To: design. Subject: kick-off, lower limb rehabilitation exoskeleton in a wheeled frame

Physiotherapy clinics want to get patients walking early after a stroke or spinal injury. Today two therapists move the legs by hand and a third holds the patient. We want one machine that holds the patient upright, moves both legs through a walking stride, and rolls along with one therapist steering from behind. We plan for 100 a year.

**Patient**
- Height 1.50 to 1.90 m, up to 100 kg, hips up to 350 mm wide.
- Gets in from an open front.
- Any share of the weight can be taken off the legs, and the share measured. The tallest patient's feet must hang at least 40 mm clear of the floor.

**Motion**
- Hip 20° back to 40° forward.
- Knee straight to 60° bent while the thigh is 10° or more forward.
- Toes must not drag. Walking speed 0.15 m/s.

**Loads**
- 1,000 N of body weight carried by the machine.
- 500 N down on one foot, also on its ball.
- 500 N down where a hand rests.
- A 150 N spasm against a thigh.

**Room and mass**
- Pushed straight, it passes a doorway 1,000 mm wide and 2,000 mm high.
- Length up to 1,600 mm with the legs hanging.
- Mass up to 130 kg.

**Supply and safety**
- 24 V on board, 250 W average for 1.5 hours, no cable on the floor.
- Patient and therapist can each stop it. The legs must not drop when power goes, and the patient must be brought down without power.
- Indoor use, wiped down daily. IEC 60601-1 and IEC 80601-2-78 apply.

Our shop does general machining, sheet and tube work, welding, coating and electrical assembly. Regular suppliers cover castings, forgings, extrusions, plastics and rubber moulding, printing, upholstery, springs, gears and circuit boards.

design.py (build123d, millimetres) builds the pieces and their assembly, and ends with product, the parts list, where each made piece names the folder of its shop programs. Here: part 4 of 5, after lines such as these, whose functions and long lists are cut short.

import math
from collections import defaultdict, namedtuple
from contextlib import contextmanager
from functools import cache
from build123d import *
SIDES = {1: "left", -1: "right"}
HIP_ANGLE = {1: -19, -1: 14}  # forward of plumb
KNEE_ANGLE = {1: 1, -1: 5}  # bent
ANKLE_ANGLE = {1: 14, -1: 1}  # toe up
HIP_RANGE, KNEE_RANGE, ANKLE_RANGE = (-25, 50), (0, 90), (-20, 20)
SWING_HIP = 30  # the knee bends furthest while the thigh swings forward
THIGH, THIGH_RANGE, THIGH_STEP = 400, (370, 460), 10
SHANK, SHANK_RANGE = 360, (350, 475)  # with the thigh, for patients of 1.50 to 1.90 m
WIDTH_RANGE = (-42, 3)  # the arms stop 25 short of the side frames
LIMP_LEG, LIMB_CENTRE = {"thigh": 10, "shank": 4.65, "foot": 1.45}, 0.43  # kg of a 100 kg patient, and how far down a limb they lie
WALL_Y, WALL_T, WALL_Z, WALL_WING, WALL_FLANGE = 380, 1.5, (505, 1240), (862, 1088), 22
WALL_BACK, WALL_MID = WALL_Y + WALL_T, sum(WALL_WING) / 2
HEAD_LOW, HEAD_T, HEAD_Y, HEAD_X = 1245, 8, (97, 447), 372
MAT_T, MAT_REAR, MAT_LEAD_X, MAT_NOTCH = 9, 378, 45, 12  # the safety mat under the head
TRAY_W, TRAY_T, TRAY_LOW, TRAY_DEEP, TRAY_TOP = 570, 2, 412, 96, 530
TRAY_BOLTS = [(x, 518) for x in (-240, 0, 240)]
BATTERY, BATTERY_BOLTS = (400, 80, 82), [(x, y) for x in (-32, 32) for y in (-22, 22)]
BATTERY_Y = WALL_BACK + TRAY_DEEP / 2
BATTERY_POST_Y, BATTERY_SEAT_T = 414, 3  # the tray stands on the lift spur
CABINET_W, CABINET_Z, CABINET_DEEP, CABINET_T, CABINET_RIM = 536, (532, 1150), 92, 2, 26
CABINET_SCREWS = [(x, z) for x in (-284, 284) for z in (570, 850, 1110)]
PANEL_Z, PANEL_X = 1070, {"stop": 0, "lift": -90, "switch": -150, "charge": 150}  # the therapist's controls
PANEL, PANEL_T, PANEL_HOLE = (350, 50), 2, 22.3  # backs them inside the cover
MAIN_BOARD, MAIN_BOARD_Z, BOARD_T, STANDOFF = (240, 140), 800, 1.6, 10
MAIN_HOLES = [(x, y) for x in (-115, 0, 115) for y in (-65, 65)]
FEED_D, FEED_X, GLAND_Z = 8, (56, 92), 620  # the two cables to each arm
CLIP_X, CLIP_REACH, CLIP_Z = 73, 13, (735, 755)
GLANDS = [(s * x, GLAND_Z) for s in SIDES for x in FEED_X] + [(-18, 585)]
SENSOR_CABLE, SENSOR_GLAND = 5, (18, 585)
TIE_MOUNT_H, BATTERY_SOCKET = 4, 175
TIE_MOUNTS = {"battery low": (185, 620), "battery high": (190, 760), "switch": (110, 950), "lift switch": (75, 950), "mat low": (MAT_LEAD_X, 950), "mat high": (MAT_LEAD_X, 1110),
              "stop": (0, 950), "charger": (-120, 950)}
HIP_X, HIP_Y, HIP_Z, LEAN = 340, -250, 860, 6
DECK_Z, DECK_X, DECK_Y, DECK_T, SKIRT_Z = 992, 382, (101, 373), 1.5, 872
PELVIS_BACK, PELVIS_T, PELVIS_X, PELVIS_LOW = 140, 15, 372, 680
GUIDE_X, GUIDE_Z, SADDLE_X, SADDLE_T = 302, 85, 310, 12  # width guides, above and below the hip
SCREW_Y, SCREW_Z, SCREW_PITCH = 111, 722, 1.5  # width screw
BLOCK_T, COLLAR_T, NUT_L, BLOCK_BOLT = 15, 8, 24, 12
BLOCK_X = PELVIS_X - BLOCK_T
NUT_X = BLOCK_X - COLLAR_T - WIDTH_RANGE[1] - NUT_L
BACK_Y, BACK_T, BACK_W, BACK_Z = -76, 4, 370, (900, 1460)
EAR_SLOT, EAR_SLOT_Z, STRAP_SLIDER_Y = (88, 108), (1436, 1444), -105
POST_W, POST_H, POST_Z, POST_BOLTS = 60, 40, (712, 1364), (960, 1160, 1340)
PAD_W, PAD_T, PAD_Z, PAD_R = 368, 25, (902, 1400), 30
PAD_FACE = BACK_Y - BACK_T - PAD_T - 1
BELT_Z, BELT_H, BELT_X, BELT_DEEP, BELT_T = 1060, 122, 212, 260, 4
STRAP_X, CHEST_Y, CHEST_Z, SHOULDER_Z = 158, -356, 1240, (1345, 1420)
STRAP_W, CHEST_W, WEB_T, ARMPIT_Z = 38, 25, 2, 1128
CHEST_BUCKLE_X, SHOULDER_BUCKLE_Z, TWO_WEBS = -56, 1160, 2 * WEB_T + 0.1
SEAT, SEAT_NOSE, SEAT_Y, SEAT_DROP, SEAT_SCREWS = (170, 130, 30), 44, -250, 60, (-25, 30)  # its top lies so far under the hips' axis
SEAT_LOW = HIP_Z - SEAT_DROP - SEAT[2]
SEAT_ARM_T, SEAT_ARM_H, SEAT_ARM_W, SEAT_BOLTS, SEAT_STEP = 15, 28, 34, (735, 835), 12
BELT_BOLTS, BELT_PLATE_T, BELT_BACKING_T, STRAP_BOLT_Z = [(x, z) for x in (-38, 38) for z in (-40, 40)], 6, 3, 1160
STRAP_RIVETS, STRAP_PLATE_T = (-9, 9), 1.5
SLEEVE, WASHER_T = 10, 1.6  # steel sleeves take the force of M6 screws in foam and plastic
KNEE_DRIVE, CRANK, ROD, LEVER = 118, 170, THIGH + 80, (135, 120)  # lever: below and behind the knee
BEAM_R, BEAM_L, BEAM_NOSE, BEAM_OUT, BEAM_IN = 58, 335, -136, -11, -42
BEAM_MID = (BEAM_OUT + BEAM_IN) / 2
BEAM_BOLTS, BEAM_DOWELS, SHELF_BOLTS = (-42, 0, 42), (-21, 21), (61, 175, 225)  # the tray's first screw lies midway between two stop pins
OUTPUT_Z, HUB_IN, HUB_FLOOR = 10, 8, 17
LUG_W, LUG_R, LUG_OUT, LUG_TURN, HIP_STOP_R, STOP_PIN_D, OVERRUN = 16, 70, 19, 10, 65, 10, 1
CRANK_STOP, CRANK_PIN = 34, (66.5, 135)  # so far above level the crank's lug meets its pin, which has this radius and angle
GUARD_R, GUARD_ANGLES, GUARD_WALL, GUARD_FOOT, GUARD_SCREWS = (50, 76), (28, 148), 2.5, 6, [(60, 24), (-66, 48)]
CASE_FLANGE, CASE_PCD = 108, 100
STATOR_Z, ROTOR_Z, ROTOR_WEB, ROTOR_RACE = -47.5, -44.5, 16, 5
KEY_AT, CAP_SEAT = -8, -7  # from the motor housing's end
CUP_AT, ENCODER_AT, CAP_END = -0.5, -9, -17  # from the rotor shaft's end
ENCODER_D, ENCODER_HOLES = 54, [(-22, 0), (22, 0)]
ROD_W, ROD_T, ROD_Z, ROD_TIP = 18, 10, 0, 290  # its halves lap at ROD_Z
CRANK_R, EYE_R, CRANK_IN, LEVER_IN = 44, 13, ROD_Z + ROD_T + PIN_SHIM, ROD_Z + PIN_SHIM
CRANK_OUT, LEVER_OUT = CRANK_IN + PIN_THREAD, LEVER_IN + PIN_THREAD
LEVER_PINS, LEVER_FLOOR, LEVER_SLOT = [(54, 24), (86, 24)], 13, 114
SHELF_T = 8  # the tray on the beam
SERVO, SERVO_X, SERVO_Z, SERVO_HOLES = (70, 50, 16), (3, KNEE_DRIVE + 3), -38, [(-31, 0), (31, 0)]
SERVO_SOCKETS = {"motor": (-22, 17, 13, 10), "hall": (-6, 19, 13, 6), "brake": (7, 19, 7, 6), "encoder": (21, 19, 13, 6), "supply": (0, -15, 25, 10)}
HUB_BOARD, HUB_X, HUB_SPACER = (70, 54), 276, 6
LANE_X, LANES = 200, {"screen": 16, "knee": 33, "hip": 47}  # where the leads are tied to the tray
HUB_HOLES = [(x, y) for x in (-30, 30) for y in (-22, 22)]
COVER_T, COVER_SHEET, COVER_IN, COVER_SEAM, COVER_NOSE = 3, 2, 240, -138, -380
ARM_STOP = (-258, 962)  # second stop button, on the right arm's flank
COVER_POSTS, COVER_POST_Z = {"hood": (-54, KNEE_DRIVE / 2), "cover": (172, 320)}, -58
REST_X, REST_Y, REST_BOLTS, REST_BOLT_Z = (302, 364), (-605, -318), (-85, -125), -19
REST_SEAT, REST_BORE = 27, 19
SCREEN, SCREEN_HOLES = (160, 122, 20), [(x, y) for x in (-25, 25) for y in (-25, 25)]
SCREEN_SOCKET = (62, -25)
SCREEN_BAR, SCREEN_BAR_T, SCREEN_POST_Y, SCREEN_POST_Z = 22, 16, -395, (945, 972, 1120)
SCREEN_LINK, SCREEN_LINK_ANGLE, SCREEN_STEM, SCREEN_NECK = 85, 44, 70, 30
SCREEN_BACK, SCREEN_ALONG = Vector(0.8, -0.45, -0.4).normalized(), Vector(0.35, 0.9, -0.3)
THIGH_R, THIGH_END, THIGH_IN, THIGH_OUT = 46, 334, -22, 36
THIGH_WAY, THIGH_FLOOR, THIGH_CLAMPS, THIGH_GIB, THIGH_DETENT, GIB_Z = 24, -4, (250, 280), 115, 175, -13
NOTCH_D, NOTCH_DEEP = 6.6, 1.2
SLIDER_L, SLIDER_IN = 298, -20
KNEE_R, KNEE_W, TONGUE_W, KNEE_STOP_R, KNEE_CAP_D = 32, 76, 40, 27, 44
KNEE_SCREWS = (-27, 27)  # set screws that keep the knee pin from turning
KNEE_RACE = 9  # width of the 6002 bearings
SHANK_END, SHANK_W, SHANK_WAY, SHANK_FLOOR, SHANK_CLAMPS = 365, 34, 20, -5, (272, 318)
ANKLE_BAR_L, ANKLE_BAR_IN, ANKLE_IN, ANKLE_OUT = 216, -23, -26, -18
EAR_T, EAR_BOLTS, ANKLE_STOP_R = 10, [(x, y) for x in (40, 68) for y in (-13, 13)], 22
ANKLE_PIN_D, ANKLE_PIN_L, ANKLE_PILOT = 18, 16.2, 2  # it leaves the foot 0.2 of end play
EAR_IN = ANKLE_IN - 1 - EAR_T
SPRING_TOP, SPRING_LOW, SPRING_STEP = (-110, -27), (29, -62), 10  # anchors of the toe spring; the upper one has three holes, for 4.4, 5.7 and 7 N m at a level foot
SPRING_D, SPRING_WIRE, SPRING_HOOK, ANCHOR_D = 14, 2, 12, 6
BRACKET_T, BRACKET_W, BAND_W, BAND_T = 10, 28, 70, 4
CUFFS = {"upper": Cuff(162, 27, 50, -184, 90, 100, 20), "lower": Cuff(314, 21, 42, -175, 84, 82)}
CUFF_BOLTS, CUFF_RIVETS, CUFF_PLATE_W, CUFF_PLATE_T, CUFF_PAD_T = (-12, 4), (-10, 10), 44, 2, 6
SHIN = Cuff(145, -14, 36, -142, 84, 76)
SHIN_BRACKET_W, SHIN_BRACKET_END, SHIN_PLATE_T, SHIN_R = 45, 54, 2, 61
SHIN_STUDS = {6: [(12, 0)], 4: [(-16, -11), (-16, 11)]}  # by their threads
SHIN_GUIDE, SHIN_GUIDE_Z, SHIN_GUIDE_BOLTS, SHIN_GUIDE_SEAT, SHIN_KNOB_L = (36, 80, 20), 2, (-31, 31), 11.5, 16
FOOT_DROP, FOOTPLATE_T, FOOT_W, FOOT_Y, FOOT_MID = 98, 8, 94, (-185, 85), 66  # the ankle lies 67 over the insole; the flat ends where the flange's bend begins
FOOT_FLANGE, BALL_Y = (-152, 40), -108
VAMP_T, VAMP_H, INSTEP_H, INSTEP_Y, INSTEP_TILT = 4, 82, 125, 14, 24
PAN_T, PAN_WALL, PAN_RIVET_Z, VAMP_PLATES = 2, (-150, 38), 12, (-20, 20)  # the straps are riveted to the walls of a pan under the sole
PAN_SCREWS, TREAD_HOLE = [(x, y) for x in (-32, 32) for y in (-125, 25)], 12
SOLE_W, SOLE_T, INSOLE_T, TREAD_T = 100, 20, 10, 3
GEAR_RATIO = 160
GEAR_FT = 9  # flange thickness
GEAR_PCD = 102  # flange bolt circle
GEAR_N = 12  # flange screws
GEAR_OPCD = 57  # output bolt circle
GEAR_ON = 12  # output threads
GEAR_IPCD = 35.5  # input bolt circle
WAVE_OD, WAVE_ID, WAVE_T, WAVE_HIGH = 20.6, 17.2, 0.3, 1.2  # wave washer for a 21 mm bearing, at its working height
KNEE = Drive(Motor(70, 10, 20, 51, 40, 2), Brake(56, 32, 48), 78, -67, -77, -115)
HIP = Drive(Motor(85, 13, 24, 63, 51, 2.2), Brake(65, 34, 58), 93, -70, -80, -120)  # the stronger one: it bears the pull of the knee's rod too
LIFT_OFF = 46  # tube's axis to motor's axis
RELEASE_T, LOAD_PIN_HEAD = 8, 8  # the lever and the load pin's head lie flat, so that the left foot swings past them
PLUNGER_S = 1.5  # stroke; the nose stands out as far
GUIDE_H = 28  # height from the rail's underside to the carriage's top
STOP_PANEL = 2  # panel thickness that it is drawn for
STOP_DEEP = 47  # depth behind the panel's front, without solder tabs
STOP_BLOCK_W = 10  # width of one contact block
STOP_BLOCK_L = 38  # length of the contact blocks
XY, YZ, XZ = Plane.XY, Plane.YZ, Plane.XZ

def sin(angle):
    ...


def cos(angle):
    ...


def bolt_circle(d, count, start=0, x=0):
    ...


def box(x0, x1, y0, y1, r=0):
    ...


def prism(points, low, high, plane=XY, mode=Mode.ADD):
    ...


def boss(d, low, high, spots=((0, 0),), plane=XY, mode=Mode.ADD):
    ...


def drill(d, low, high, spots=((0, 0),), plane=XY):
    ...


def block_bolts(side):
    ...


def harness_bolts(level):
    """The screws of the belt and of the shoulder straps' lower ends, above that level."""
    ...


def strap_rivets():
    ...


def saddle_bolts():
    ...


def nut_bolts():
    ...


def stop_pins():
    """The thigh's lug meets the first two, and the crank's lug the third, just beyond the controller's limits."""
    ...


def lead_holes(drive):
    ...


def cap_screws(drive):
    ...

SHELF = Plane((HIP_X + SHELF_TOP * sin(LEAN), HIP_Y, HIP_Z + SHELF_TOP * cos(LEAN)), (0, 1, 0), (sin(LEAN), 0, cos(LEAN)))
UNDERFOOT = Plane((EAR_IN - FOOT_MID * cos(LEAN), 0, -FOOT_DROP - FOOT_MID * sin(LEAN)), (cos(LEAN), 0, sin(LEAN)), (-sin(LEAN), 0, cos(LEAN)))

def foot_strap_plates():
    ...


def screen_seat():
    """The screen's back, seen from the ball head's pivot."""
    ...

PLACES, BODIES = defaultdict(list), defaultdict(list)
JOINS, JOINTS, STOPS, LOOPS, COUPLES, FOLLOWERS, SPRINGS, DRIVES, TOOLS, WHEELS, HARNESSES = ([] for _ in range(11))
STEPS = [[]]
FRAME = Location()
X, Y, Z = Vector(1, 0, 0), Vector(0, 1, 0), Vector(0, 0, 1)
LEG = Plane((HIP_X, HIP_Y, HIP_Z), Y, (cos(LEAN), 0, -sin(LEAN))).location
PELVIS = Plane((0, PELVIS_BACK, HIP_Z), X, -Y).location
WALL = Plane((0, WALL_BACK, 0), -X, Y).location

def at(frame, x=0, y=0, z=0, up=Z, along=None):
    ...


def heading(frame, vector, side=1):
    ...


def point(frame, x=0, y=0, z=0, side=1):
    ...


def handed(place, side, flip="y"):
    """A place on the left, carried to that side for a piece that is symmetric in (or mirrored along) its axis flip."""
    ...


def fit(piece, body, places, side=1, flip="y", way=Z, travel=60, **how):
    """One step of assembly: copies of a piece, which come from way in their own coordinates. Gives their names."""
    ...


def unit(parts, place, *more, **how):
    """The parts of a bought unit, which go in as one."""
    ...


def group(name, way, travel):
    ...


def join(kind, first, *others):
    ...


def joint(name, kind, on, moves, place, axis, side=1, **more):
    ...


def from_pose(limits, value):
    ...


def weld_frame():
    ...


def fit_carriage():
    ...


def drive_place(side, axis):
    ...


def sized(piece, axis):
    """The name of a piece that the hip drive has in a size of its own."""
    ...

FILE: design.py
def fit_drive(side, axis, fit_link, link_place, link_body):
    """Reducer, motor, brake and encoders of one axis, and the link on its output."""
    def own(parts):
        return {sized(piece, axis): body for piece, body in parts.items()}

    name, place, drive = f"{SIDES[side]} {axis}", drive_place(side, axis), HIP if axis == "hip" else KNEE
    arm, rotor, inward = f"{SIDES[side]} arm", f"{name} rotor", heading(place, -Z)
    seat, stator, tail = at(place, z=BEAM_OUT), at(place, z=STATOR_Z, up=-Z, along=-X), at(place, z=drive.shaft_end)
    _, output, wave = unit(own({"Reducer housing": arm, "Reducer output": link_body, "Reducer input": rotor}), seat)
    PLACES[sized("Reducer output", axis)][-1] = handed(at(link_place, z=BEAM_OUT), side)
    fit("Screw M4x20", arm, [at(seat, x, y, GEAR_FT) for x, y in bolt_circle(GEAR_PCD, GEAR_N)])
    with group(rotor, inward, 60):
        shaft = fit(sized("Rotor shaft", axis), rotor, place)
        magnets = join("glue", fit(sized("Motor rotor", axis), rotor, stator, travel=90), shaft)
        _, inner = unit({"Rotor bearing outer": arm, "Rotor bearing inner": rotor}, at(place, z=drive.floor - ROTOR_RACE), way=-Z)
        join("press", shaft, inner, fit("Sensor bush", rotor, tail, way=-Z))
    fit("Screw M3x20", rotor, [at(place, x, y, ROTOR_Z - ROTOR_WEB, -Z) for x, y in bolt_circle(GEAR_IPCD, 6)], travel=90)
    with group(f"{name} stator", inward, 100):
        case = fit(sized("Motor housing", axis), arm, place)
        fit("Wave washer", arm, at(place, z=drive.floor - ROTOR_RACE - WAVE_HIGH))
        stack, *_ = unit(own({"Motor stack": arm, "Motor windings": arm, "Motor leads": arm}), stator, way=-Z)
        join("glue", stack, case)
    fit("Screw M3x12", arm, [at(place, x, y, BEAM_IN - 5, -Z) for x, y in bolt_circle(CASE_PCD, 4, 45)], travel=90)
    fit("Brake key", rotor, at(place, 0, -2.8, drive.end + KEY_AT, -Y, Z))
    brake = at(place, z=drive.end, up=-Z)
    unit(own({"Brake body": arm, "Brake plate": arm, "Brake disc": rotor}), brake)
    fit("Screw M3x40", arm, [at(brake, x, y, drive.brake.length) for x, y in bolt_circle(drive.brake.pcd, 3, 90)])
    join("press", fit("Pole wheel", rotor, at(tail, z=4.5, up=-Z)), shaft)
    moved = fit_link(side)
    fit("Screw M4x12", link_body, [at(link_place, x, y, HUB_FLOOR) for x, y in bolt_circle(GEAR_OPCD, GEAR_ON)], side)
    with group(f"{name} sensor", inward, 160):
        rod = fit(sized("Sensor rod", axis), link_body, at(tail, z=CUP_AT - 3))
        cup = join("glue", fit("Magnet cup", link_body, at(tail, z=CUP_AT, up=-Z)), rod)
        join("glue", fit("Sensor magnet", link_body, at(tail, z=CUP_AT - 3.5, up=-Z)), cup)
    fit("Nut M3", link_body, at(place, z=HUB_FLOOR))
    with group(f"{name} cap", inward, 70):
        fit(sized("Drive cap", axis), arm, place)
        fit("Encoder board", arm, at(tail, z=ENCODER_AT - BOARD_T))
        fit("Tapping screw 2.2x6.5", arm, [at(tail, x, y, ENCODER_AT) for x, y in ENCODER_HOLES])
    fit("Screw M3x12", arm, [at(place, x, y, drive.end + CAP_SEAT, -Z) for x, y in cap_screws(drive)], travel=70)
    joint(rotor, "hinge", arm, rotor, place, Z)
    COUPLES.append({"follows": rotor, "drive": name if axis == "hip" else link_body, "ratio": GEAR_RATIO * side, "between": [wave, output], "unit": True})
    # Crank: 0.75 N m x 160 x 60 % exceeds the reducer's 67 N m; the servo drive's 30 A give 150 of the 176 that it bears, and the brake holds 160.
    # The knee gets 0.9 of the crank's torque at the least, and 0.95 to 1.1 in a stride, where the rod puts 1.45 to 1.77 times the knee's torque on the hip.
    # Hip: 0.07 N m/A x 160 x 60 % gives the reducer's 87 N m at 13 A, and 200 of the 229 that it bears at 30 A; the brake holds 320.
    # The controller halts the crank 2 degrees short of its stop, at which the knee bends 19 degrees at full extension, 55 with the thigh plumb, and 90 from 26 forward.
    rating = {"rated": 87, "peak": 200, "speed": 110} if axis == "hip" else {"rated": 49, "peak": 110, "speed": 105, "with": f"{SIDES[side]} hip"}
    DRIVES.append({"joint": name, "by": [stack, magnets], "brake": True, **rating})
    return moved


@cache
def leg_links(side):
    """Places of thigh, knee, shank, ankle, foot, crank and rod, as on the left."""
    thigh = Rot(0, 0, -90 - HIP_ANGLE[side])
    knee = thigh * Pos(THIGH, 0)
    shank = knee * Rot(0, 0, KNEE_ANGLE[side])
    ankle = shank * Pos(SHANK, 0)
    foot = ankle * Rot(0, 0, -ANKLE_ANGLE[side])
    span = (shank * Pos(*LEVER)).position - Vector(KNEE_DRIVE, 0)
    spread = math.acos((CRANK**2 + span.length**2 - ROD**2) / (2 * CRANK * span.length))
    elbow = math.acos((CRANK**2 + ROD**2 - span.length**2) / (2 * CRANK * ROD))
    crank = Pos(KNEE_DRIVE, 0) * Rot(0, 0, math.degrees(math.atan2(span.Y, span.X) + spread))
    rod = crank * Pos(CRANK, 0) * Rot(0, 0, math.degrees(elbow) - 180)
    return [LEG * place for place in (thigh, knee, shank, ankle, foot, crank, rod)]


def fit_rod_half(side, end, place, seat, lever):
    """A half of the rod, on the pin that stands on that seat of the crank or the knee lever."""
    body, way = f"{SIDES[side]} rod", heading(seat, Z, side)
    fit("Rod shim", lever, seat, side)
    with group(f"{SIDES[side]} {end} rod", way, 50):
        join("press", fit("Rod half", body, place, side), fit("Rod bush", body, at(place, z=-ROD_T / 2), side))
    fit("Rod pin", lever, seat, side)


def fit_crank(side):
    body, (*_, crank, rod) = f"{SIDES[side]} crank", leg_links(side)
    with group(body, heading(crank, Z, side), 100):
        copy = fit(f"{SIDES[side].title()} crank", body, crank, side)
        fit_rod_half(side, "upper", at(rod, z=ROD_Z + ROD_T / 2), at(crank, CRANK, 0, CRANK_IN, -Z), body)
    return copy


def fit_thigh(side):
    return fit(f"{SIDES[side].title()} thigh", f"{SIDES[side]} thigh", leg_links(side)[0], side, travel=100)


def fit_arm(side, stop_pin):
    name, hand = SIDES[side], SIDES[side].title()
    arm, knob, shelf = f"{name} arm", f"{name} width knob", SHELF.location
    thigh, *_, crank, _ = leg_links(side)
    saddle = at(PELVIS, SADDLE_X, 0, PELVIS_T + GUIDE_H + SADDLE_T / 2)
    screw = at(FRAME, BLOCK_X, SCREW_Y, SCREW_Z, X, -Z)
    with group(f"{name} width screw", -Y, 60):
        block = fit("Screw block", "carriage", screw, side, "x")
        spindle = fit("Width screw", knob, screw, side, way=-Z)
        nut = fit("Width nut", arm, at(screw, z=NUT_X - BLOCK_X, along=-X), side, "x", -Z, 70)
        fit("Width knob", knob, at(screw, z=BLOCK_T + 0.2), side)
        fit("Set screw M4x6", knob, at(screw, 9.99, 0, BLOCK_T + 5.2, X), side)
    fit("Screw M5x25", "carriage", [at(PELVIS, x, y, 0, -Z) for x, y in block_bolts(1)], side, travel=100)
    with group(arm, -Y, 800):
        beam = fit(f"{hand} drive beam", arm, LEG, side)
        pins = fit("Dowel 10x60", arm, [at(LEG, x, y, LUG_OUT - 60) for x, y in stop_pins()], side)
        join("press", beam, *pins, *fit("Dowel 6x24", arm, [at(LEG, BEAM_L - 13, y, BEAM_MID, X) for y in BEAM_DOWELS], side))
        lug = fit_drive(side, "knee", fit_crank, crank, f"{name} crank")
        link = fit_drive(side, "hip", fit_thigh, thigh, f"{name} thigh")
        join("press", link, fit("Hip cap", f"{name} thigh", at(thigh, z=THIGH_OUT), side))
        fit(f"{hand} hip guard", arm, LEG, side)
        fit("Screw M4x16", arm, [at(LEG, x, y, BEAM_OUT + GUARD_FOOT) for x, y in GUARD_SCREWS], side)
        join("glue", fit("Hip pad", arm, at(LEG, z=HIP.shaft_end + CAP_END, up=-Z), side), f"Hip drive cap-{len(PLACES['Hip drive cap'])}")  # self-adhesive; it peels off the cap's screws
        fit_leg(side)
        fit("Saddle", arm, saddle, side, "z", -Z)
        fit("Screw M8x30", arm, [at(LEG, BEAM_L + SADDLE_T, y, BEAM_MID, X) for y in BEAM_BOLTS], side)
    for spots in (saddle_bolts()[:4], saddle_bolts()[4:]):
        fit("Screw M4x16", arm, [at(saddle, x, y, SADDLE_T / 2) for x, y in spots], side)
    fit("Screw M5x20", arm, [at(saddle, x, y, SADDLE_T / 2) for x, y in nut_bolts()], side, travel=25)
    tray = fit("Drive tray", arm, at(shelf, z=-SHELF_T / 2), side, "z", path=[heading(shelf, -10 * X, side), heading(shelf, 100 * Z, side)])
    fit("Screw M6x20", arm, [at(shelf, x, -BEAM_MID) for x in SHELF_BOLTS], side)
    for x in reversed(SERVO_X):
        servo = at(shelf, x, -SERVO_Z)
        fit("Servo drive", arm, servo, side, "x")
        fit("Screw M3x20", arm, [at(servo, a, b, SERVO[2] - 2) for a, b in SERVO_HOLES], side)
    join("glue", tray, *fit("Tie mount", arm, [at(shelf, LANE_X, LANES[axis], along=Y) for axis in ("knee", "hip")], side))
    hub = at(shelf, HUB_X, -SERVO_Z)
    fit("Board spacer", arm, [at(hub, x, y) for x, y in HUB_HOLES], side)
    fit("Hub board", arm, at(hub, z=HUB_SPACER), side, "x")
    fit("Screw M3x14", arm, [at(hub, x, y, HUB_SPACER + BOARD_T) for x, y in HUB_HOLES], side)

    joint(f"{name} width", "slide", "carriage", arm, at(saddle, 0, GUIDE_Z, -SADDLE_T / 2 - 18), X, side, range=list(WIDTH_RANGE))
    joint(knob, "hinge", "carriage", knob, handed(screw, side), -Z, range=[360 * mm / SCREW_PITCH for mm in WIDTH_RANGE])
    COUPLES.append({"follows": f"{name} width", "drive": knob, "ratio": SCREW_PITCH / 360, "between": [nut, spindle]})
    STOPS.extend({"joint": f"{name} width", "at": mm, "between": [nut, other]} for mm, other in zip(WIDTH_RANGE, (stop_pin, spindle)))
    joint(f"{name} hip", "hinge", arm, f"{name} thigh", thigh, -Z, side, range=from_pose(HIP_RANGE, HIP_ANGLE[side]), after={f"{name} knee": 0, f"{name} thigh length": 0})
    joint(f"{name} crank", "hinge", arm, f"{name} crank", crank, -Z, side)
    STOPS.append({"joint": f"{name} crank", "at": round((LEG.inverse() * crank).orientation.Z - CRANK_STOP, 2), "between": [lug, pins[-1]]})


def fit_on_washers(screw, body, seats, *side, **how):
    return fit("Washer M6", body, seats, *side, **how), fit(screw, body, [at(seat, z=WASHER_T) for seat in seats], *side, **how)


def telescope(name, side, on, moves, place, limits, length, slider, clamps, **more):
    """A link's length, set by hand in a slot and clamped by two screws."""
    travel, (washers, screws) = from_pose(limits, length), clamps
    joint(name, "slide", on, moves, place, X, side, range=travel, holds_by=[washers[0], slider], **more)
    STOPS.extend({"joint": name, "at": mm, "between": [slider, screw]} for mm, screw in zip(travel, reversed(screws)))


def spring_line(side):
    *_, ankle, foot, _, _ = leg_links(side)
    z = EAR_IN + 2.5
    return at(ankle, *SPRING_TOP, z).position, at(foot, *SPRING_LOW, z).position


def make_toe_spring(side):
    top, low = spring_line(side)
    length, r = (low - top).length, SPRING_WIRE / 2
    with BuildPart() as part:
        boss(SPRING_D, SPRING_HOOK, length - SPRING_HOOK, plane=YZ)
        drill(SPRING_D - 2 * SPRING_WIRE, SPRING_HOOK + SPRING_WIRE, length - SPRING_HOOK - SPRING_WIRE, plane=YZ)
        for x, way in ((0, 1), (length, -1)):
            boss(ANCHOR_D + 2 * SPRING_WIRE, -r, r, [(x, 0)])
            prism(box(x, x + way * (SPRING_HOOK + r), -r, r), -r, r)
            drill(ANCHOR_D - 0.04, -r, r, [(x, 0)])
    return part.part


def fit_leg(side):
    name, hand = SIDES[side], SIDES[side].title()
    thigh, knee, shank, ankle, foot, crank, rod = leg_links(side)
    upper, middle, lower, heel, sole, lever, link = (f"{name} {b}" for b in ("thigh", "thigh slider", "shank", "ankle slider", "foot", "crank", "rod"))
    with group(f"{name} knee", heading(thigh, X, side), 260):
        slider = fit(f"{hand} thigh slider", middle, knee, side)
        fit("Knee spacer", lower, at(knee, z=KNEE_RACE - TONGUE_W / 2), side)
        for up in (Z, -Z):
            outer, _ = unit({"Knee bearing outer": middle, "Knee bearing inner": lower}, at(knee, z=up.Z * (TONGUE_W / 2 - KNEE_RACE), up=up), side)
            join("press", outer, slider)
            fit("Knee shim", lower, at(knee, z=up.Z * TONGUE_W / 2, up=up), side)
        fork = fit(f"{hand} shank", lower, shank, side, way=X, travel=80)
        fit("Knee pin", lower, at(shank, z=KNEE_W / 2), side, travel=90)
        fit("Knee cap", lower, at(shank, z=-KNEE_W / 2, up=-Z), side)
        fit("Button screw M6x16", lower, at(shank, z=-KNEE_W / 2 - 4, up=-Z), side)
        fit("Set screw M6x25", lower, [at(shank, 0, -32.5, z, -Y) for z in KNEE_SCREWS], side)
        fit("Knee lever", lower, at(shank, z=(LEVER_IN + LEVER_OUT) / 2), side, "z", Y)
        join("press", fork, *fit("Dowel 8x70", lower, [at(shank, x, y, -35) for x, y in LEVER_PINS], side, travel=90))
        stop = join("press", fit("Dowel 6x70", lower, at(shank, KNEE_STOP_R, 0, -35), side, travel=90), fork)
    clamps = fit_on_washers("Black screw M6x30", upper, [at(thigh, x, 0, SLIDER_IN, -Z) for x in THIGH_CLAMPS], side)
    fit("Set screw M8x20", upper, at(thigh, THIGH_GIB, -THIGH_WAY / 2 - 20, GIB_Z, -Y), side)
    click, tip = f"{name} thigh detent", at(thigh, THIGH_DETENT, 0.05 - THIGH_WAY / 2 + NOTCH_DEEP - PLUNGER_S, GIB_Z, Y)
    _, ball = unit({"Plunger body": upper, "Plunger ball": click}, tip, side, way=-Z)
    joint(click, "slide", upper, click, tip, -Z, side, range=[0, PLUNGER_S])
    FOLLOWERS.append({"joint": click, "between": [ball, slider], "toward": -1})
    telescope(f"{name} thigh length", side, upper, middle, at(thigh, THIGH_CLAMPS[0], 0, -12), THIGH_RANGE, THIGH, slider, clamps, after={"lift": 100, f"{name} hip": 0, f"{name} knee": 0})
    swing = from_pose(KNEE_RANGE, KNEE_ANGLE[side])
    joint(f"{name} knee", "hinge", middle, lower, knee, Z, side, range=swing, after={"lift": 100, f"{name} hip": SWING_HIP - HIP_ANGLE[side], f"{name} thigh length": 0})
    STOPS.extend({"joint": f"{name} knee", "at": angle, "between": [stop, slider]} for angle in swing)

    fit_cuffs(side, upper, lower, thigh, shank)
    fit_rod_half(side, "lower", at(rod, ROD, 0, ROD_Z - ROD_T / 2, along=-X), at(shank, *LEVER, LEVER_IN, -Z), lower)
    for x, up in ((ROD_TIP, -Z), (ROD - ROD_TIP, Z)):
        fit("Screw M5x20", link, at(rod, x, 0, ROD_Z + up.Z * ROD_T, up), side, travel=22)
    joint(link, "hinge", lever, link, at(rod, z=ROD_Z + ROD_T / 2), Z, side)
    LOOPS.append({"between": [link, lower], "at": point(shank, *LEVER, ROD_Z - ROD_T / 2, side), "axis": heading(shank, Z, side)})

    with group(f"{name} ankle", heading(shank, -Z, side), 60):
        bar = fit(f"{hand} ankle slider", heel, ankle, side)
        pin = join("press", fit("Dowel 8x28", heel, at(ankle, ANKLE_STOP_R, 0, EAR_IN + 3), side, way=-Z), bar)
        with group(f"{name} ankle ear", heading(shank, -Z, side), 60):
            ear = fit("Ankle ear", sole, at(foot, z=EAR_IN), side)
            join("press", ear, *(fit("Ankle bush", sole, at(foot, z=z, up=up), side) for z, up in ((EAR_IN + EAR_T, Z), (EAR_IN, -Z))))
        fit("Ankle pin", heel, at(ankle, z=ANKLE_IN, up=-Z), side)
        fit("Black screw M8x30", heel, at(ankle, z=ANKLE_IN - ANKLE_PIN_L, up=-Z), side)
        plate_copy = fit(f"{hand} footplate", sole, at(foot, up=-X, along=Z), side, way=-X)
        fit("Button screw M6x16", sole, [at(foot, x, y, EAR_IN - FOOTPLATE_T, -Z) for x, y in EAR_BOLTS], side)
        top, low = spring_line(side)
        spring = fit(f"{hand} toe spring", heel, Plane(top, low - top, Plane(LEG).z_dir).location, side, way=-Y)
        fit("Spring anchor", heel, at(ankle, *SPRING_TOP, ANKLE_IN, -Z), side)
        fit("Short spring anchor", sole, at(foot, *SPRING_LOW, EAR_IN), side)
    clamps = fit_on_washers("Button screw M6x30", lower, [at(shank, x, 0, ANKLE_BAR_IN, -Z) for x in SHANK_CLAMPS], side)
    telescope(f"{name} shank length", side, lower, heel, at(shank, SHANK_CLAMPS[0], 0, -11), SHANK_RANGE, SHANK, bar, clamps, after={"lift": 100})
    swing = from_pose(ANKLE_RANGE, ANKLE_ANGLE[side])
    joint(f"{name} ankle", "hinge", heel, sole, at(ankle, z=EAR_IN + EAR_T / 2), -Z, side, range=swing, holds_by="load", after={"lift": 100})
    STOPS.extend({"joint": f"{name} ankle", "at": angle, "between": [pin, ear]} for angle in swing)
    SPRINGS.append({"copy": spring, "from": [heel, point(FRAME, *top, side)], "to": [sole, point(FRAME, *low, side)]})
    fit_sandal(side, sole, foot, plate_copy)


def carry(limb, copy, centre, side):
    TOOLS.append({"on": copy, "at": point(centre, side=side), "payload_kg": LIMP_LEG[limb]})


def fit_sandal(side, body, foot, footplate):
    under = at(foot, up=-X, along=Z) * UNDERFOOT.location
    top = at(under, z=FOOTPLATE_T)
    join("glue", footplate, fit("Tread", body, at(under, z=-TREAD_T), side, "x", -Z, 10))
    with group(f"{SIDES[side]} sandal", heading(top, -X, side), 130):
        pan = join("press", fit("Sole pan", body, top, side, "x"), *fit("Clinch nut M5", body, [at(top, x, y, PAN_T) for x, y in PAN_SCREWS], side))
        ball, tilted = at(top, y=BALL_Y), at(top, 0, INSTEP_Y, PAN_RIVET_Z) * Rot(INSTEP_TILT, 0, 0)
        fit("Vamp", body, ball, side, "x")
        flap = fit("Vamp flap", body, at(ball, along=-X), side, "x")
        join("sew", fit("Toe strap", body, ball, side, "x", travel=90), flap)
        halves = [fit(piece, body, tilted, side, "x") for piece in ("Instep strap", "Instep flap")]
        join("sew", fit("Heel strap", body, at(top, 0, -20, 62, Y, X), side, "x", travel=120), *halves)
        for way in SIDES:
            plates = [at(top, way * (SOLE_W / 2 + VAMP_T), y, PAN_RIVET_Z, X * way) for y in foot_strap_plates()]
            fit("Sandal plate", body, plates, side, travel=20)
            fit("Sandal rivet", body, [at(seat, x, 0, STRAP_PLATE_T) for seat in plates for x in STRAP_RIVETS], side, travel=20)
        sole = fit("Sole", body, at(top, z=PAN_T), side, "x", path=[heading(top, SOLE_T * Z, side), heading(top, -280 * Y, side)])
        join("glue", sole, pan, fit("Insole", body, at(top, z=SOLE_T), side, "x", -Y, 280))
    fit("Sunk screw M5x16", body, [at(under, x, y, 0, -Z) for x, y in PAN_SCREWS], side, travel=20)
    carry("foot", footplate, at(top, 0, -45, SOLE_T + INSOLE_T), side)


def fit_cuffs(side, upper, lower, thigh, shank):
    def loop(strap, body, place, cuff):
        join("sew", strap, fit("Strap loop", body, at(place, z=BAND_T + 0.2 - cuff.deep), side, along=strap))

    for name, cuff in CUFFS.items():
        seat = at(thigh, cuff.down, up=Y, along=Z)
        middle = at(seat, cuff.centre, cuff.drop)
        with group(f"{SIDES[side]} {name} cuff", heading(seat, -X, side), 120):
            fit(f"{name.title()} bracket", upper, seat, side)
            strap = fit(f"{name.title()} band", upper, middle, side, way=-Z)
            shell = fit("Cuff plate", upper, at(middle, z=cuff.deep - BAND_T, up=-Z), side)
            fit("Cuff rivet", upper, [at(middle, x, -cuff.drop, cuff.deep + BRACKET_T) for x in CUFF_RIVETS], side)
            join("glue", shell, strap, fit("Cuff pad", upper, at(middle, z=cuff.deep - BAND_T - CUFF_PLATE_T, up=-Z), side))
            loop(strap, upper, middle, cuff)
            if name == "lower":
                join("sew", strap, fit("Thigh pad", upper, middle, side, way=Y, travel=100))
        fit_on_washers("Screw M6x20", upper, [at(seat, z, 0, cuff.seat + BRACKET_T) for z in CUFF_BOLTS], side, travel=24)
    carry("thigh", f"Upper bracket-{len(PLACES['Upper bracket'])}", at(thigh, LIMB_CENTRE * THIGH, 0, CUFFS["upper"].centre), side)
    seat = at(shank, SHIN.down, up=Y, along=Z)
    middle = at(seat, SHIN.centre)
    with group(f"{SIDES[side]} shin cuff", heading(seat, -Z, side), 40):
        carry("shank", fit("Shin bracket", lower, seat, side), at(shank, LIMB_CENTRE * SHANK, 0, SHIN.centre), side)
        strap = fit("Calf strap", lower, at(middle, up=-Z), side, way=-Z)
        with group(f"{SIDES[side]} shin plate", heading(seat, Z, side), 20):
            shell = fit("Shin plate", lower, middle, side)
            for size, spots in SHIN_STUDS.items():
                join("press", shell, *fit(f"Shin stud M{size}", lower, [at(middle, x, y, BAND_T + SHIN_PLATE_T - SHIN.deep, -Z) for x, y in spots], side, way=-Z))
        STEPS[-1][-1] = {"put": [f"@{SIDES[side]} shin plate"], "path": [heading(seat, 25 * Z, side), heading(seat, 120 * Y, side)]}
        for size, spots in SHIN_STUDS.items():
            fit(f"Dome nut M{size}", lower, [at(middle, x, y, -SHIN.deep - BRACKET_T, -Z) for x, y in spots], side)
        join("glue", shell, strap, fit("Shin pad", lower, middle, side, way=Y, travel=170))
        loop(strap, lower, at(middle, up=-Z), SHIN)
    guide = at(seat, SHIN_GUIDE_Z, 0, SHIN.seat, -Z)
    fit("Shin guide", lower, guide, side)
    fit("Screw M8x25", lower, [at(guide, 0, y, SHIN_GUIDE_SEAT) for y in SHIN_GUIDE_BOLTS], side)
    fit("Star knob", lower, at(guide, z=BRACKET_T + SHIN_KNOB_L), side)


def fit_electrics():
    tray = at(FRAME, 0, WALL_BACK, TRAY_LOW, Z, Y)
    cells = at(FRAME, 0, BATTERY_Y, TRAY_LOW + TRAY_T)
    with group("battery tray", Y, 120):
        join("press", fit("Battery tray", "frame", tray), *fit("Clinch nut M5", "frame", [at(WALL, x, z, TRAY_T) for x, z in TRAY_BOLTS]))
    fit("Button screw M5x10", "frame", [at(WALL, x, z, -WALL_T, -Z) for x, z in TRAY_BOLTS])
    fit("Battery", "frame", cells, way=X, travel=500)
    fit("Button screw M5x12", "frame", [at(cells, x, y, -TRAY_T - BATTERY_SEAT_T, -Z) for x, y in BATTERY_BOLTS], travel=20)
    fit("Main board", "frame", at(WALL, 0, MAIN_BOARD_Z, STANDOFF - WALL_T))
    fit("Screw M3x8", "frame", [at(WALL, x, MAIN_BOARD_Z + z, STANDOFF - WALL_T + BOARD_T) for x, z in MAIN_HOLES])
    join("glue", "Drive tray-2", fit("Tie mount", "right arm", at(SHELF.location, LANE_X, LANES["screen"], along=Y), -1))
    join("glue", "Servo drive-3", fit("Tie mount", "right arm", at(SHELF.location, SERVO_X[1] - 25, -SERVO_Z - SERVO[1] / 2, 7, -Y, Z), -1, travel=20))
    join("glue", "Rear wall-1", *fit("Tie mount", "frame", [at(WALL, -x, z) for x, z in TIE_MOUNTS.values()]))
    fit("Gland", "frame", [at(FRAME, x, WALL_Y, z, -Y) for x, z in GLANDS])
    fit("Sensor gland", "frame", at(FRAME, SENSOR_GLAND[0], WALL_Y, SENSOR_GLAND[1], -Y))
    fit("Gland nut", "frame", [at(FRAME, x, WALL_BACK, z, Y) for x, z in [*GLANDS, SENSOR_GLAND]])
    for side in SIDES:
        clips = [at(PELVIS, CLIP_X, z - HIP_Z, PELVIS_T, along=way) for z, way in zip(CLIP_Z, (X, -X))]
        fit("Feed clip", "carriage", clips, side)
        fit("Button screw M5x10", "carriage", [at(clip, z=1.5) for clip in clips], side)


def control(name, z=0):
    return at(WALL, PANEL_X[name], PANEL_Z, CABINET_DEEP + CABINET_T + z)


def arm_stop():
    return at(FRAME, -DECK_X, *ARM_STOP, -X, Z)


def fit_stop_button(body, place, panel, path):
    unit({"Stop button body": body, "Stop button head": body}, place)
    fit("Stop button nut", body, at(place, z=STOP_PANEL - panel), path=path)
    fit("Stop button contacts", body, place, path=path)


def screen_places():
    """The post on the right armrest, the link, the ball head and the screen."""
    x = -REST_X[1] - SCREEN_BAR_T / 2
    post = at(FRAME, x, SCREEN_POST_Y, SCREEN_POST_Z[0], X, Z)
    link = at(FRAME, x + SCREEN_BAR_T, SCREEN_POST_Y, SCREEN_POST_Z[2], X, Vector(0, sin(SCREEN_LINK_ANGLE), cos(SCREEN_LINK_ANGLE)))
    head = Pos(at(link, SCREEN_LINK, 0, SCREEN_BAR_T / 2 + 6).position)
    return post, link, head, head * screen_seat().location

def fit_covers():
    inside = -CABINET_T - PANEL_T
    with group("cabinet cover", Y, 150):
        fit("Cabinet cover", "frame", at(WALL, 0, CABINET_Z[0]))
        fit("Switch plate", "frame", control("stop", inside), way=-Z, travel=110)
        fit_stop_button("frame", control("stop"), -inside, [[0, -110, 0]])
        for piece, name in (("Main switch", "switch"), ("Lift switch", "lift"), ("Charge socket", "charge")):
            fit(piece, "frame", control(name))
            fit("Panel nut", "frame", control(name, inside - 5), way=-Z, travel=110)
    fit("Button screw M4x6", "frame", [at(WALL, x, z, CABINET_T) for x, z in CABINET_SCREWS])
    shelf = SHELF.location
    for side, name in SIDES.items():
        arm, hand = f"{name} arm", name.title()
        rest = fit(f"{hand} armrest", arm, FRAME, side, "x")
        for piece, z in (("Armrest sleeve", 0), ("Large washer M6", REST_SEAT), ("Screw M6x45", REST_SEAT + WASHER_T)):
            fit(piece, arm, [at(shelf, x, -REST_BOLT_Z, z) for x in REST_BOLTS], side, travel=90)
        with group(f"{name} arm cover", Z, 180):
            join("weld", fit(f"{hand} arm cover", arm, FRAME, side), *fit("Cover post", arm, [at(shelf, x, -COVER_POST_Z, along=-Y) for x in COVER_POSTS["cover"]], side, way=-Z))
        with group(f"{name} arm hood", Z, 180):
            shell = fit(f"{hand} arm hood", arm, FRAME, side, "x")
            if side < 0:
                fit_stop_button(arm, arm_stop(), COVER_T, [[16, 0, 0], [0, 0, -70]])
        for part, screw in (("cover", "Screw M4x16"), ("hood", "Tapping screw 4.2x19")):
            for x in COVER_POSTS[part]:
                fit(screw, arm, at(shelf, x, -COVER_POST_Z, -SHELF_T, -Z), side, path=[heading(shelf, -26 * Z, side), heading(shelf, 100 * Y, side)])
        for under, y in ((rest, REST_Y[0] + 12), (shell, COVER_NOSE + 2)):
            join("glue", under, fit("Arm pad", arm, at(FRAME, sum(REST_X) / 2, y, DECK_Z), side, "x"))
    post, link, head, screen = screen_places()
    fit("Screen post", "right arm", post, way=-Z, travel=20)
    for piece, x in (("Post sleeve", REST_X[1]), ("Washer M6", REST_X[0]), ("Screw M6x75", REST_X[0] - WASHER_T)):
        fit(piece, "right arm", [at(FRAME, -x, SCREEN_POST_Y, z, X) for z in SCREEN_POST_Z[:2]], travel=90)
    fit("Screen link", "right arm", link)
    fit("Wing screw M6x25", "right arm", at(link, z=SCREEN_BAR_T / 2))
    with group("screen", X, 60):
        fit("Screen", "right arm", screen)
        fit("Ball head", "right arm", head, way=SCREEN_BACK)
        fit("Button screw M4x10", "right arm", [at(screen, x, y, 3) for x, y in SCREEN_HOLES], travel=11)
    fit("Wing screw M6x25", "right arm", at(link, SCREEN_LINK, 0, -SCREEN_BAR_T / 2, -Z), travel=30)


def fit_buckle(width, place, straps):
    """A side-release buckle: the first strap is sewn round its socket's bar, and the second runs through its plug."""
    half, _ = unit({f"Buckle socket {width}": "carriage", f"Buckle plug {width}": "carriage"}, at(place, z=TWO_WEBS))
    fixed, running = (fit(strap, "carriage", where, in_place="threaded") for strap, where in straps.items())
    return join("sew", fixed, half), running


def fit_harness():
    back = at(FRAME, 0, BACK_Y, BACK_Z[0], -Y)
    plate_copy = fit("Back plate", "carriage", back, way=Y, travel=500)
    fit("Black screw M8x16", "carriage", [at(back, 0, z - BACK_Z[0], BACK_T) for z in POST_BOLTS])
    middle = at(back, 0, sum(PAD_Z) / 2 - BACK_Z[0], BACK_T)
    pad = join("glue", fit("Back pad", "carriage", middle), plate_copy)
    cover = join("glue", fit("Pad cover", "carriage", middle), pad)
    waist = at(FRAME, 0, PAD_FACE - BELT_BACKING_T - BELT_DEEP / 2, BELT_Z, Y, X)
    *belt_bolts, left, right = harness_bolts(BACK_Z[0])
    fit("Pad sleeve", "carriage", [at(back, x, y, BACK_T) for x, y in harness_bolts(BACK_Z[0])])
    with group("trunk belt", -Y, 100):
        belt, inside = fit("Trunk belt", "carriage", waist), at(FRAME, 0, PAD_FACE - BELT_BACKING_T - BELT_T, BELT_Z, -Y)
        join("glue", fit("Belt plate", "carriage", inside, way=Y, travel=120), belt, fit("Lumbar pad", "carriage", at(inside, z=BELT_PLATE_T), way=Y, travel=120))
        join("glue", fit("Belt backing", "carriage", at(FRAME, 0, PAD_FACE, BELT_Z, -Y), way=-Z), belt)
        flap = join("sew", fit("Belt flap", "carriage", at(waist, y=-12), way=-Z), belt)
        join("sew", flap, fit("Belt ring", "carriage", at(waist, 72, -12, -4 - BELT_DEEP / 2, -Z)))
    STEPS[-1][-1] = {"put": ["@trunk belt"], "path": [[0, -10, 0], [0, 0, 700]]}
    fit_on_washers("Screw M6x45", "carriage", [at(back, x, y, 0, -Z) for x, y in belt_bolts])
    straps, slope = [], Vector(0, BACK_Y - BACK_T - CHEST_Y, SHOULDER_Z[1] - SHOULDER_Z[0]).normalized()
    slider = at(FRAME, 0, STRAP_SLIDER_Y, SHOULDER_Z[0] + (STRAP_SLIDER_Y - CHEST_Y) * slope.Z / slope.Y, X.cross(slope), slope)
    for side in SIDES:
        place = at(FRAME, side * STRAP_X, along=Y)
        with group(f"{SIDES[side]} shoulder strap", -Y, 100):
            strap, _ = fit_buckle(STRAP_W, at(FRAME, side * STRAP_X, CHEST_Y, SHOULDER_BUCKLE_Z, -Y, -Z), {"Shoulder strap": place, "Side strap": place})
            straps.append(join("sew", strap, fit("Shoulder pad", "carriage", place, way=Y)))
            join("sew", strap, fit("Strap slider", "carriage", at(Pos(side * STRAP_X) * slider, z=WEB_T / 2), along=strap))
        fit("Strap plate", "carriage", at(back, side * STRAP_X, strap_rivets()[0][1], BACK_T + WEB_T))
    fit("Strap rivet", "carriage", [at(back, x, y, BACK_T + WEB_T + STRAP_PLATE_T) for x, y in strap_rivets()])
    ends = [at(back, x, y, BACK_Y - PAD_FACE + WEB_T) for x, y in (left, right)]
    fit("Large washer M6", "carriage", ends)
    fit("Button screw M6x45", "carriage", [at(seat, z=WASHER_T) for seat in ends])
    fit_on_washers("Lock nut M6", "carriage", [at(back, x, y, 0, -Z) for x, y in (left, right)])
    chest = at(FRAME, CHEST_BUCKLE_X, CHEST_Y - TWO_WEBS, CHEST_Z, -Y)
    with group("chest strap", -Y, 100):
        halves = fit_buckle(CHEST_W, chest, {"Chest tab": at(chest, along=-X), "Chest strap": chest})
    for half, strap in zip(halves, reversed(straps)):
        join("sew", half, strap)


def fit_seat():
    seat = at(FRAME, 0, SEAT_Y, SEAT_LOW, Z, Y)
    with group("seat", -Y, 500):
        fit("Seat arm", "carriage", at(FRAME, -SEAT_ARM_T / 2, up=X))
        fit("Seat", "carriage", seat)
        fit("Screw M8x40", "carriage", [at(seat, x, 0, -SEAT_ARM_H, -Z) for x in SEAT_SCREWS])
    STEPS[-1][-1] = {"put": ["@seat"], "path": [[0, -45, 0], [0, 0, 60], [0, -500, 0]]}
    fit("Screw M8x55", "carriage", [at(FRAME, 0, BACK_Y + POST_H, z, Y) for z in SEAT_BOLTS])


def put_together():
    weld_frame()
    width_stops = fit_carriage()
    for side in SIDES:
        fit_arm(side, width_stops[side])
    fit_electrics()
    fit_covers()
    fit_harness()
    fit_seat()
    wire_up()


# ======== Wiring ========
# Rails: the 24 V 20 Ah battery feeds the main board through its own 40 A fuse. All limits together are 38 A; a session takes about 10.
#   DRIVE, 24 V, 15 A an arm, passes two 30 A relays in series; each is held through one contact of both stop buttons. Each servo drive is limited
#     to 7.5 A from it, which is rated torque at 60 (hip) or 75 (knee) degrees a second, and has a 10 A fuse and a feed cable of its own.
#   STOP_A, 24 V, 1.6 A, feeds the four brakes through the stop buttons' own contacts, so that a stop shuts them whatever the controller does.
#   +24V, on a 10 A fuse and the main switch, feeds LOGIC: 2.8 A on a 4 A fuse for the stop circuit, the controller, the servo drives' logic and the screen.
#   The lift takes 5 A from DRIVE on a 7.5 A fuse, so that either stop button halts it both ways. It runs only while its switch is held and the controller allows it:
#     with the legs at rest, and down only until height sensor or load pin find the soles on the floor. The safety mat ends a rise. After a stop its red lever lowers it.
#   The charger comes in through a 5 A fuse and a diode; its third pole tells the controller to keep the drive relays open.
# Each servo drive has four leads: motor phases, Hall sensors, brake and encoder board. It gives its sensors 5 V.
BUS = {"DRIVE": ("red", 7.5), "GND": ("black", 8.5), "LOGIC": ("orange", 2.5), "CANH": ("yellow", 0.1), "CANL": ("green", 0.1), "STOP_A": ("blue", 0.8),
       "CHAIN_A": ("white", 1.7), "CHAIN_B": ("grey", 0.1)}  # colour, amps
FEEDS = {"hip": ["DRIVE", "GND", "LOGIC", "CANH", "CANL"], "knee": ["DRIVE", "GND", "STOP_A", "CHAIN_A", "CHAIN_B"]}
DRIVE_LEADS = {  # plug, wire, amps, nets and their colours
    "motor": ("MR30", "AWG16 PTFE", 14.4, {"U": "red", "V": "yellow", "W": "black"}),
    "hall": ("JST PH 5", "AWG28 PTFE", 0.05, {"+5V": "red", "GND": "black", "HA": "yellow", "HB": "green", "HC": "blue"}),
    "brake": ("JST PH 2", "AWG24 PTFE", 0.4, {"BRAKE": "red", "BRAKE_RETURN": "black"}),
    "encoder": ("JST GH 7", "AWG28 PTFE", 0.05, {"+5V": "red", "GND": "black", "CS": "white", "CLK": "yellow", "DATA": "green", "A": "blue", "B": "violet"}),
}
FREE = {  # lengths between the plugs and holds of each run
    "motor": [115], "hall": [100], "brake": [105], "encoder": [120], "inner feed": [415, 525, 205], "outer feed": [345, 545, 205],
    "left hip": [100, 220], "left knee": [115, 105], "right hip": [125, 220], "right knee": [90, 105],
    "screen": [140, 110, 305, 75, 210], "arm stop": [85], "arm stop in": [215], "arm stop out": [215], "lift": [495, 235], "load pin": [450, 220], "mat": [235, 165, 115],
    "battery": [115, 145, 95], "switch": [120, 175], "lift switch": [120, 170], "charger": [125, 185], "stop": [115, 150], "stop return": [250],
}


def end(copy, by, place, x=0, y=0, z=0, out=Z, **more):
    return {"on": copy, "by": by, "at": point(place, x, y, z), "out": heading(place, out), "row": heading(place, X), **more}


def hold(kind, piece, number, x=0, y=0, z=0, along=Z):
    place = PLACES[piece][number - 1]
    return {kind: f"{piece}-{number}", "at": point(place, x, y, z), "along": heading(place, along)}


def tie_mount(number, d):
    return hold("tie", "Tie mount", number, z=TIE_MOUNT_H + d / 2 + 0.2, along=Y)


def wall_tie(name, d):
    return tie_mount(len(PLACES["Tie mount"]) - len(TIE_MOUNTS) + list(TIE_MOUNTS).index(name) + 1, d)


def stop_terminals(number):
    """The wires go in at both ends of a stop button's two contact blocks."""
    button = PLACES["Stop button contacts"][number - 1]
    return {name: end(f"Stop button contacts-{number}", "ferrule", button, 0, way * STOP_BLOCK_L / 2, 8 - STOP_DEEP, Y * way, pitch=STOP_BLOCK_W) for name, way in (("in", -1), ("out", 1))}


def run(name, first, *way):
    """Puts the free lengths between the ends and holds of a way."""
    lengths = iter(FREE[name])
    return [item for stop in (first, *way[:-1]) for item in ([stop, next(lengths)] if isinstance(stop, str) else [stop])] + [way[-1]]


def wire_drive(side, axis, number):
    name, place, servo = f"{SIDES[side].title()} {axis}", drive_place(side, axis), PLACES["Servo drive"][number - 1]
    drive, pair = HIP if axis == "hip" else KNEE, (number + 1) // 2
    hub, leads, brake = (f"{piece}-{pair}" for piece in ("Hub board", sized("Motor leads", axis), sized("Brake body", axis)))
    (hall, phases), r, z = lead_holes(drive), drive.case_d / 2, drive.end
    sources = {
        "motor": (end(leads, "lead", place, *phases, z - 1, -Z, pitch=1.8), [(-9, r + 7, z - 16), (-18, 94, -84)]),
        "hall": (end(leads, "lead", place, *hall, z - 1, -Z, pitch=0.8), [(8, r + 5, z - 10), (-3, 88, -77)]),
        "brake": (end(brake, "lead", place, 0, drive.brake.od / 2 - 3, z - 7.8 - 0.3 * drive.brake.length, Y, pitch=1.3), [(2, r + 7, z - 17), (6, 88, -84)]),
        "encoder": ({"board": f"Encoder board-{number}", "ref": "J1", "after": f"Encoder board-{number}"}, [(4, r + 3, drive.shaft_end + 3), (12, r + 17, z - 21), (19, 90, -80)]),
    }
    for lead, (plug, size, amps, nets) in DRIVE_LEADS.items():
        source, way = sources[lead]
        HARNESSES.append({"name": f"{name} {lead}", "after": hub, "ends": {"a": source, "b": end(f"Servo drive-{number}", plug, servo, *SERVO_SOCKETS[lead][:2], SERVO[2], fitted_in_place=lead in ("motor", "hall"))},
                          "runs": [{"via": run(lead, "a", *(point(place, *p) for p in way), "b"), "cover": "braid"}],
                          "wires": [[net, f"a.{k}", f"b.{k}", f"{size} {colour}", amps] for k, (net, colour) in enumerate(nets.items(), 1)]})
    way = [(150, 27, 38)] if axis == "knee" else [(165, 41, 24), (60, 36, 32)]
    HARNESSES.append({"name": f"{name} supply", "after": hub,
                      "ends": {"a": {"board": hub, "ref": "J3" if axis == "knee" else "J2", "keyed": "both sockets have the same pins"},
                               "b": end(f"Servo drive-{number}", "JST VH 6", servo, *SERVO_SOCKETS["supply"][:2], SERVO[2])},
                      "holds": {"tie": tie_mount(number, 6.4)},
                      "runs": [{"via": run(name.lower(), "a", point(SHELF.location, 250, LANES[axis] - 8, 36, side), "tie", *(point(SHELF.location, *p, side) for p in way), "b"), "cover": "twisted"}],
                      "wires": [[axis.upper() if net == "DRIVE" else net, f"a.{k}", f"b.{k}", f"AWG{18 if k < 3 else 22} silicone {colour}", amps if k < 3 else 0.4]
                                for k, (net, (colour, amps)) in enumerate(list(BUS.items())[:6], 1)]})


def wire_feed(side, axis, number):
    """From the hub board to the pelvis plate, then in a hanging loop that takes up the lift's travel."""
    def via(*points):
        return [point(FRAME, *p, side) for p in points]

    outer = (axis == "knee") == (side > 0)  # the feed from the hub board's rear socket hangs outside the other
    lane, x = 2 * (side < 0) + outer + 1, FEED_X[outer]
    rail = {"DRIVE": f"{axis.upper()}>{axis.upper()}_{SIDES[side][0].upper()}"}
    nets = [net for net in FEEDS[axis] if side < 0 or "CHAIN" not in net]
    cores = [[rail.get(net, net), str(k), str(k), BUS[net][0] + " 1.3 mm2" * (k < 3), BUS[net][1]] for k, net in enumerate(nets, 1)]
    sweep = via((185, 42, 940), (105, 88, 860)) if outer else via((160, 10, 948), (72, 80, 850))
    HARNESSES.append({"name": f"{SIDES[side].title()} {axis} feed", "after": "Main board-1",
                      "ends": {"hub": {"board": f"Hub board-{(number + 1) // 2}", "ref": "J1" if axis == "hip" else "J5"},
                               "main": {"board": "Main board-1", "ref": f"J{number + 10}", "fitted_in_place": True, "keyed": "by its length"}},
                      "holds": {"clip": hold("by", "Feed clip", lane, -CLIP_REACH, 0, FEED_D / 2 + 1.5, Y), "gland": hold("by", "Gland", lane, z=8)},
                      "runs": [run("outer feed" if outer else "inner feed", "hub", *sweep, "clip", *via((x, 125, 575), (x, 200, 495), (x, 285, 575)), "gland", *via((x, 455, 680)), "main")],
                      "cables": [{"kind": "5x0.5 screened robot cable", "d": FEED_D, "from": "hub", "to": "main", "cores": cores}]})


def wire_controls():
    """The screen and the second stop button, both on the right arm."""
    shelf, screen, r, hub = SHELF.location, PLACES["Screen"][0], SCREEN_BAR / 2 + 2.3, {"board": "Hub board-2", "after": "Hub board-2"}
    nets = {"SCREEN": "red", "GND": "black", "CANH": "yellow", "CANL": "green"}
    HARNESSES.append({"name": "Arm controls", "ends": {"hub": {**hub, "ref": "J4"}, "chain": {**hub, "ref": "J6"}, "screen": end("Screen-1", "M8 4", screen, *SCREEN_SOCKET, -5), **stop_terminals(2)},
                      "holds": {"tray": tie_mount(5, 6), "drive": tie_mount(6, 6), "low": hold("tie", "Screen post", 1, 65, -r, along=X), "high": hold("tie", "Screen post", 1, 135, -r, along=X)},
                      "runs": [run("screen", "hub", point(shelf, 285, 16, 48, -1), point(shelf, 240, 14, 24, -1), "tray", point(shelf, 150, 6, 8, -1), "drive",
                                   point(shelf, 0, 4, 15, -1), [-368, -330, 927], [-372, -372, 950], "low", "high", [-360, -352, 1115], [-322, -302, 1165], "screen"),
                               run("arm stop", "chain", point(shelf, 235, 18, 30, -1), "tray"),
                               run("arm stop in", "drive", point(shelf, 0, 10, 18, -1), point(shelf, -55, 8, 22, -1), "in"), run("arm stop out", "tray", point(shelf, 150, 8, 24, -1), "out")],
                      "wires": [["LOGIC", "chain.1", "in.1", "AWG22 red", 1.7], ["CHAIN_A", "chain.2", "out.1", "AWG22 white", 1.7],
                                ["LOGIC", "chain.4", "in.2", "AWG22 red", 0.1], ["CHAIN_B", "chain.5", "out.2", "AWG22 grey", 0.1]],
                      "cables": [{"kind": "4x0.25 cable", "d": 4, "from": "hub", "to": "screen", "cores": [[net, str(k), str(k), colour, 0.4] for k, (net, colour) in enumerate(nets.items(), 1)]}]})


def wire_lift():
    """Motor and height sensor, load pin and safety mat."""
    main, pin = {"board": "Main board-1", "fitted_in_place": True}, PLACES["Load pin"][0]
    cores = [["LIFT_A", "1", "1", "brown 1.3 mm2", 5], ["LIFT_B", "2", "2", "blue 1.3 mm2", 5], ["+3V3", "3", "5", "red", 0.01], ["HEIGHT", "4", "6", "white", 0.01], ["GND", "5", "7", "black", 0.01]]
    HARNESSES.append({"name": "Lift", "after": "Main board-1",
                      "ends": {"lift": end("Lift housing-1", "lead", PLACES["Lift housing"][0], -0.9 * LIFT_OFF, 0, 7, -Z), "main": {**main, "ref": "J5"}},
                      "holds": {"gland": hold("by", "Gland", len(GLANDS), z=8)},
                      "runs": [run("lift", "lift", [-20, 250, 246], [-20, 305, 300], [-18, 310, 570], "gland", [-18, 455, 680], "main")],
                      "cables": [{"kind": "5x0.5 cable", "d": FEED_D, "from": "lift", "to": "main", "cores": cores}]})
    HARNESSES.append({"name": "Load pin", "after": "Main board-1", "ends": {"pin": end("Load pin-1", "lead", pin, 0, -11, LOAD_PIN_HEAD / 2, -Y), "main": {**main, "ref": "J6"}},
                      "holds": {"gland": hold("by", "Sensor gland", 1, z=8)},
                      "runs": [run("load pin", "pin", [14, 290, 285], [16, 325, 560], "gland", [18, 440, 670], "main")],
                      "cables": [{"kind": "3x0.25 screened cable", "d": SENSOR_CABLE, "from": "pin", "to": "main",
                                  "cores": [[net, str(k), str(k), colour, 0.03] for k, (net, colour) in enumerate({"LOGIC": "brown", "GND": "blue", "LOAD": "black"}.items(), 1)]}]})
    HARNESSES.append({"name": "Safety mat", "after": "Main board-1",
                      "ends": {"mat": end("Safety mat-1", "lead", FRAME, MAT_LEAD_X, MAT_REAR - 15, HEAD_LOW), "main": {**main, "ref": "J7"}},
                      "holds": {name: wall_tie(name, 3.5) for name in ("mat high", "mat low")},
                      "runs": [run("mat", "mat", *([MAT_LEAD_X, y, z] for y, z in ((395, 1269), (420, 1235), (390, 1165))), "mat high", "mat low", [MAT_LEAD_X, 422, 885], "main")],
                      "cables": [{"kind": "2x0.25 cable", "d": 3.5, "from": "mat", "to": "main", "cores": [["UP", "1", "1", "brown", 0.02], ["UP_FREE", "2", "2", "white", 0.02]]}]})


def wire_cabinet():
    main = {"board": "Main board-1"}
    HARNESSES.append({"name": "Battery", "after": "Main board-1",
                      "ends": {"cells": end("Battery-1", "XT90", PLACES["Battery"][0], BATTERY_SOCKET, 0, BATTERY[2] + 6), "main": {**main, "ref": "J1"}},
                      "holds": {name: wall_tie(name, 9.5) for name in ("battery low", "battery high")}, "runs": [run("battery", "cells", "battery low", "battery high", "main")],
                      "wires": [["VBAT", "cells.2", "main.2", "AWG10 silicone red", 38], ["GND", "cells.1", "main.1", "AWG10 silicone black", 38]]})
    panel = {  # piece, terminals, their depth, socket on the main board, wire, amps, nets and their colours
        "switch": ("Main switch", "spade 6.3", 38, "J3", "AWG16 silicone", 8, {"FUSED": "red", "+24V": "orange"}),
        "lift switch": ("Lift switch", "spade 2.8", 38, "J4", "AWG22", 0.02, {"UP": "white", "LOGIC": "red", "DOWN": "blue"}),
        "charger": ("Charge socket", "solder", 26, "J8", "AWG18 silicone", 4, {"CHARGE": "red", "GND": "black", "PLUGGED": "white"}),
    }
    for name, (piece, by, depth, ref, size, amps, nets) in panel.items():
        x, z = TIE_MOUNTS[name]
        HARNESSES.append({"name": name.capitalize(), "after": "Main board-1",
                          "ends": {"main": {**main, "ref": ref}, "panel": end(f"{piece}-1", by, PLACES[piece][0], z=-depth, out=-Z, pitch=20 / len(nets))},
                          "holds": {"tie": wall_tie(name, 5)}, "runs": [run(name, "main", [x, 425, z - 65], "tie", "panel")],
                          "wires": [[net, f"main.{k}", f"panel.{k}", f"{size} {colour}", amps] for k, (net, colour) in enumerate(nets.items(), 1)]})
    HARNESSES.append({"name": "Stop button", "after": "Main board-1", "ends": {"main": {**main, "ref": "J2"}, **stop_terminals(1)}, "holds": {"tie": wall_tie("stop", 4)},
                      "runs": [run("stop", "main", [0, 420, 885], "tie", [-15, 420, 990], "in"), run("stop return", "tie", [-35, 410, 1060], [-20, 430, 1120], "out")],
                      "wires": [["CHAIN_A", "main.1", "in.1", "AWG22 red", 1.7], ["STOP_A", "main.2", "out.1", "AWG22 white", 1.7],
                                ["CHAIN_B", "main.3", "in.2", "AWG22 orange", 0.1], ["STOP_B", "main.4", "out.2", "AWG22 grey", 0.1]]})


def wire_up():
    for number, side in enumerate(SIDES, 1):
        wire_drive(side, "knee", 2 * number - 1)
        wire_drive(side, "hip", 2 * number)
        wire_feed(side, "hip", 2 * number - 1)
        wire_feed(side, "knee", 2 * number)
    wire_controls()
    wire_lift()
    wire_cabinet()
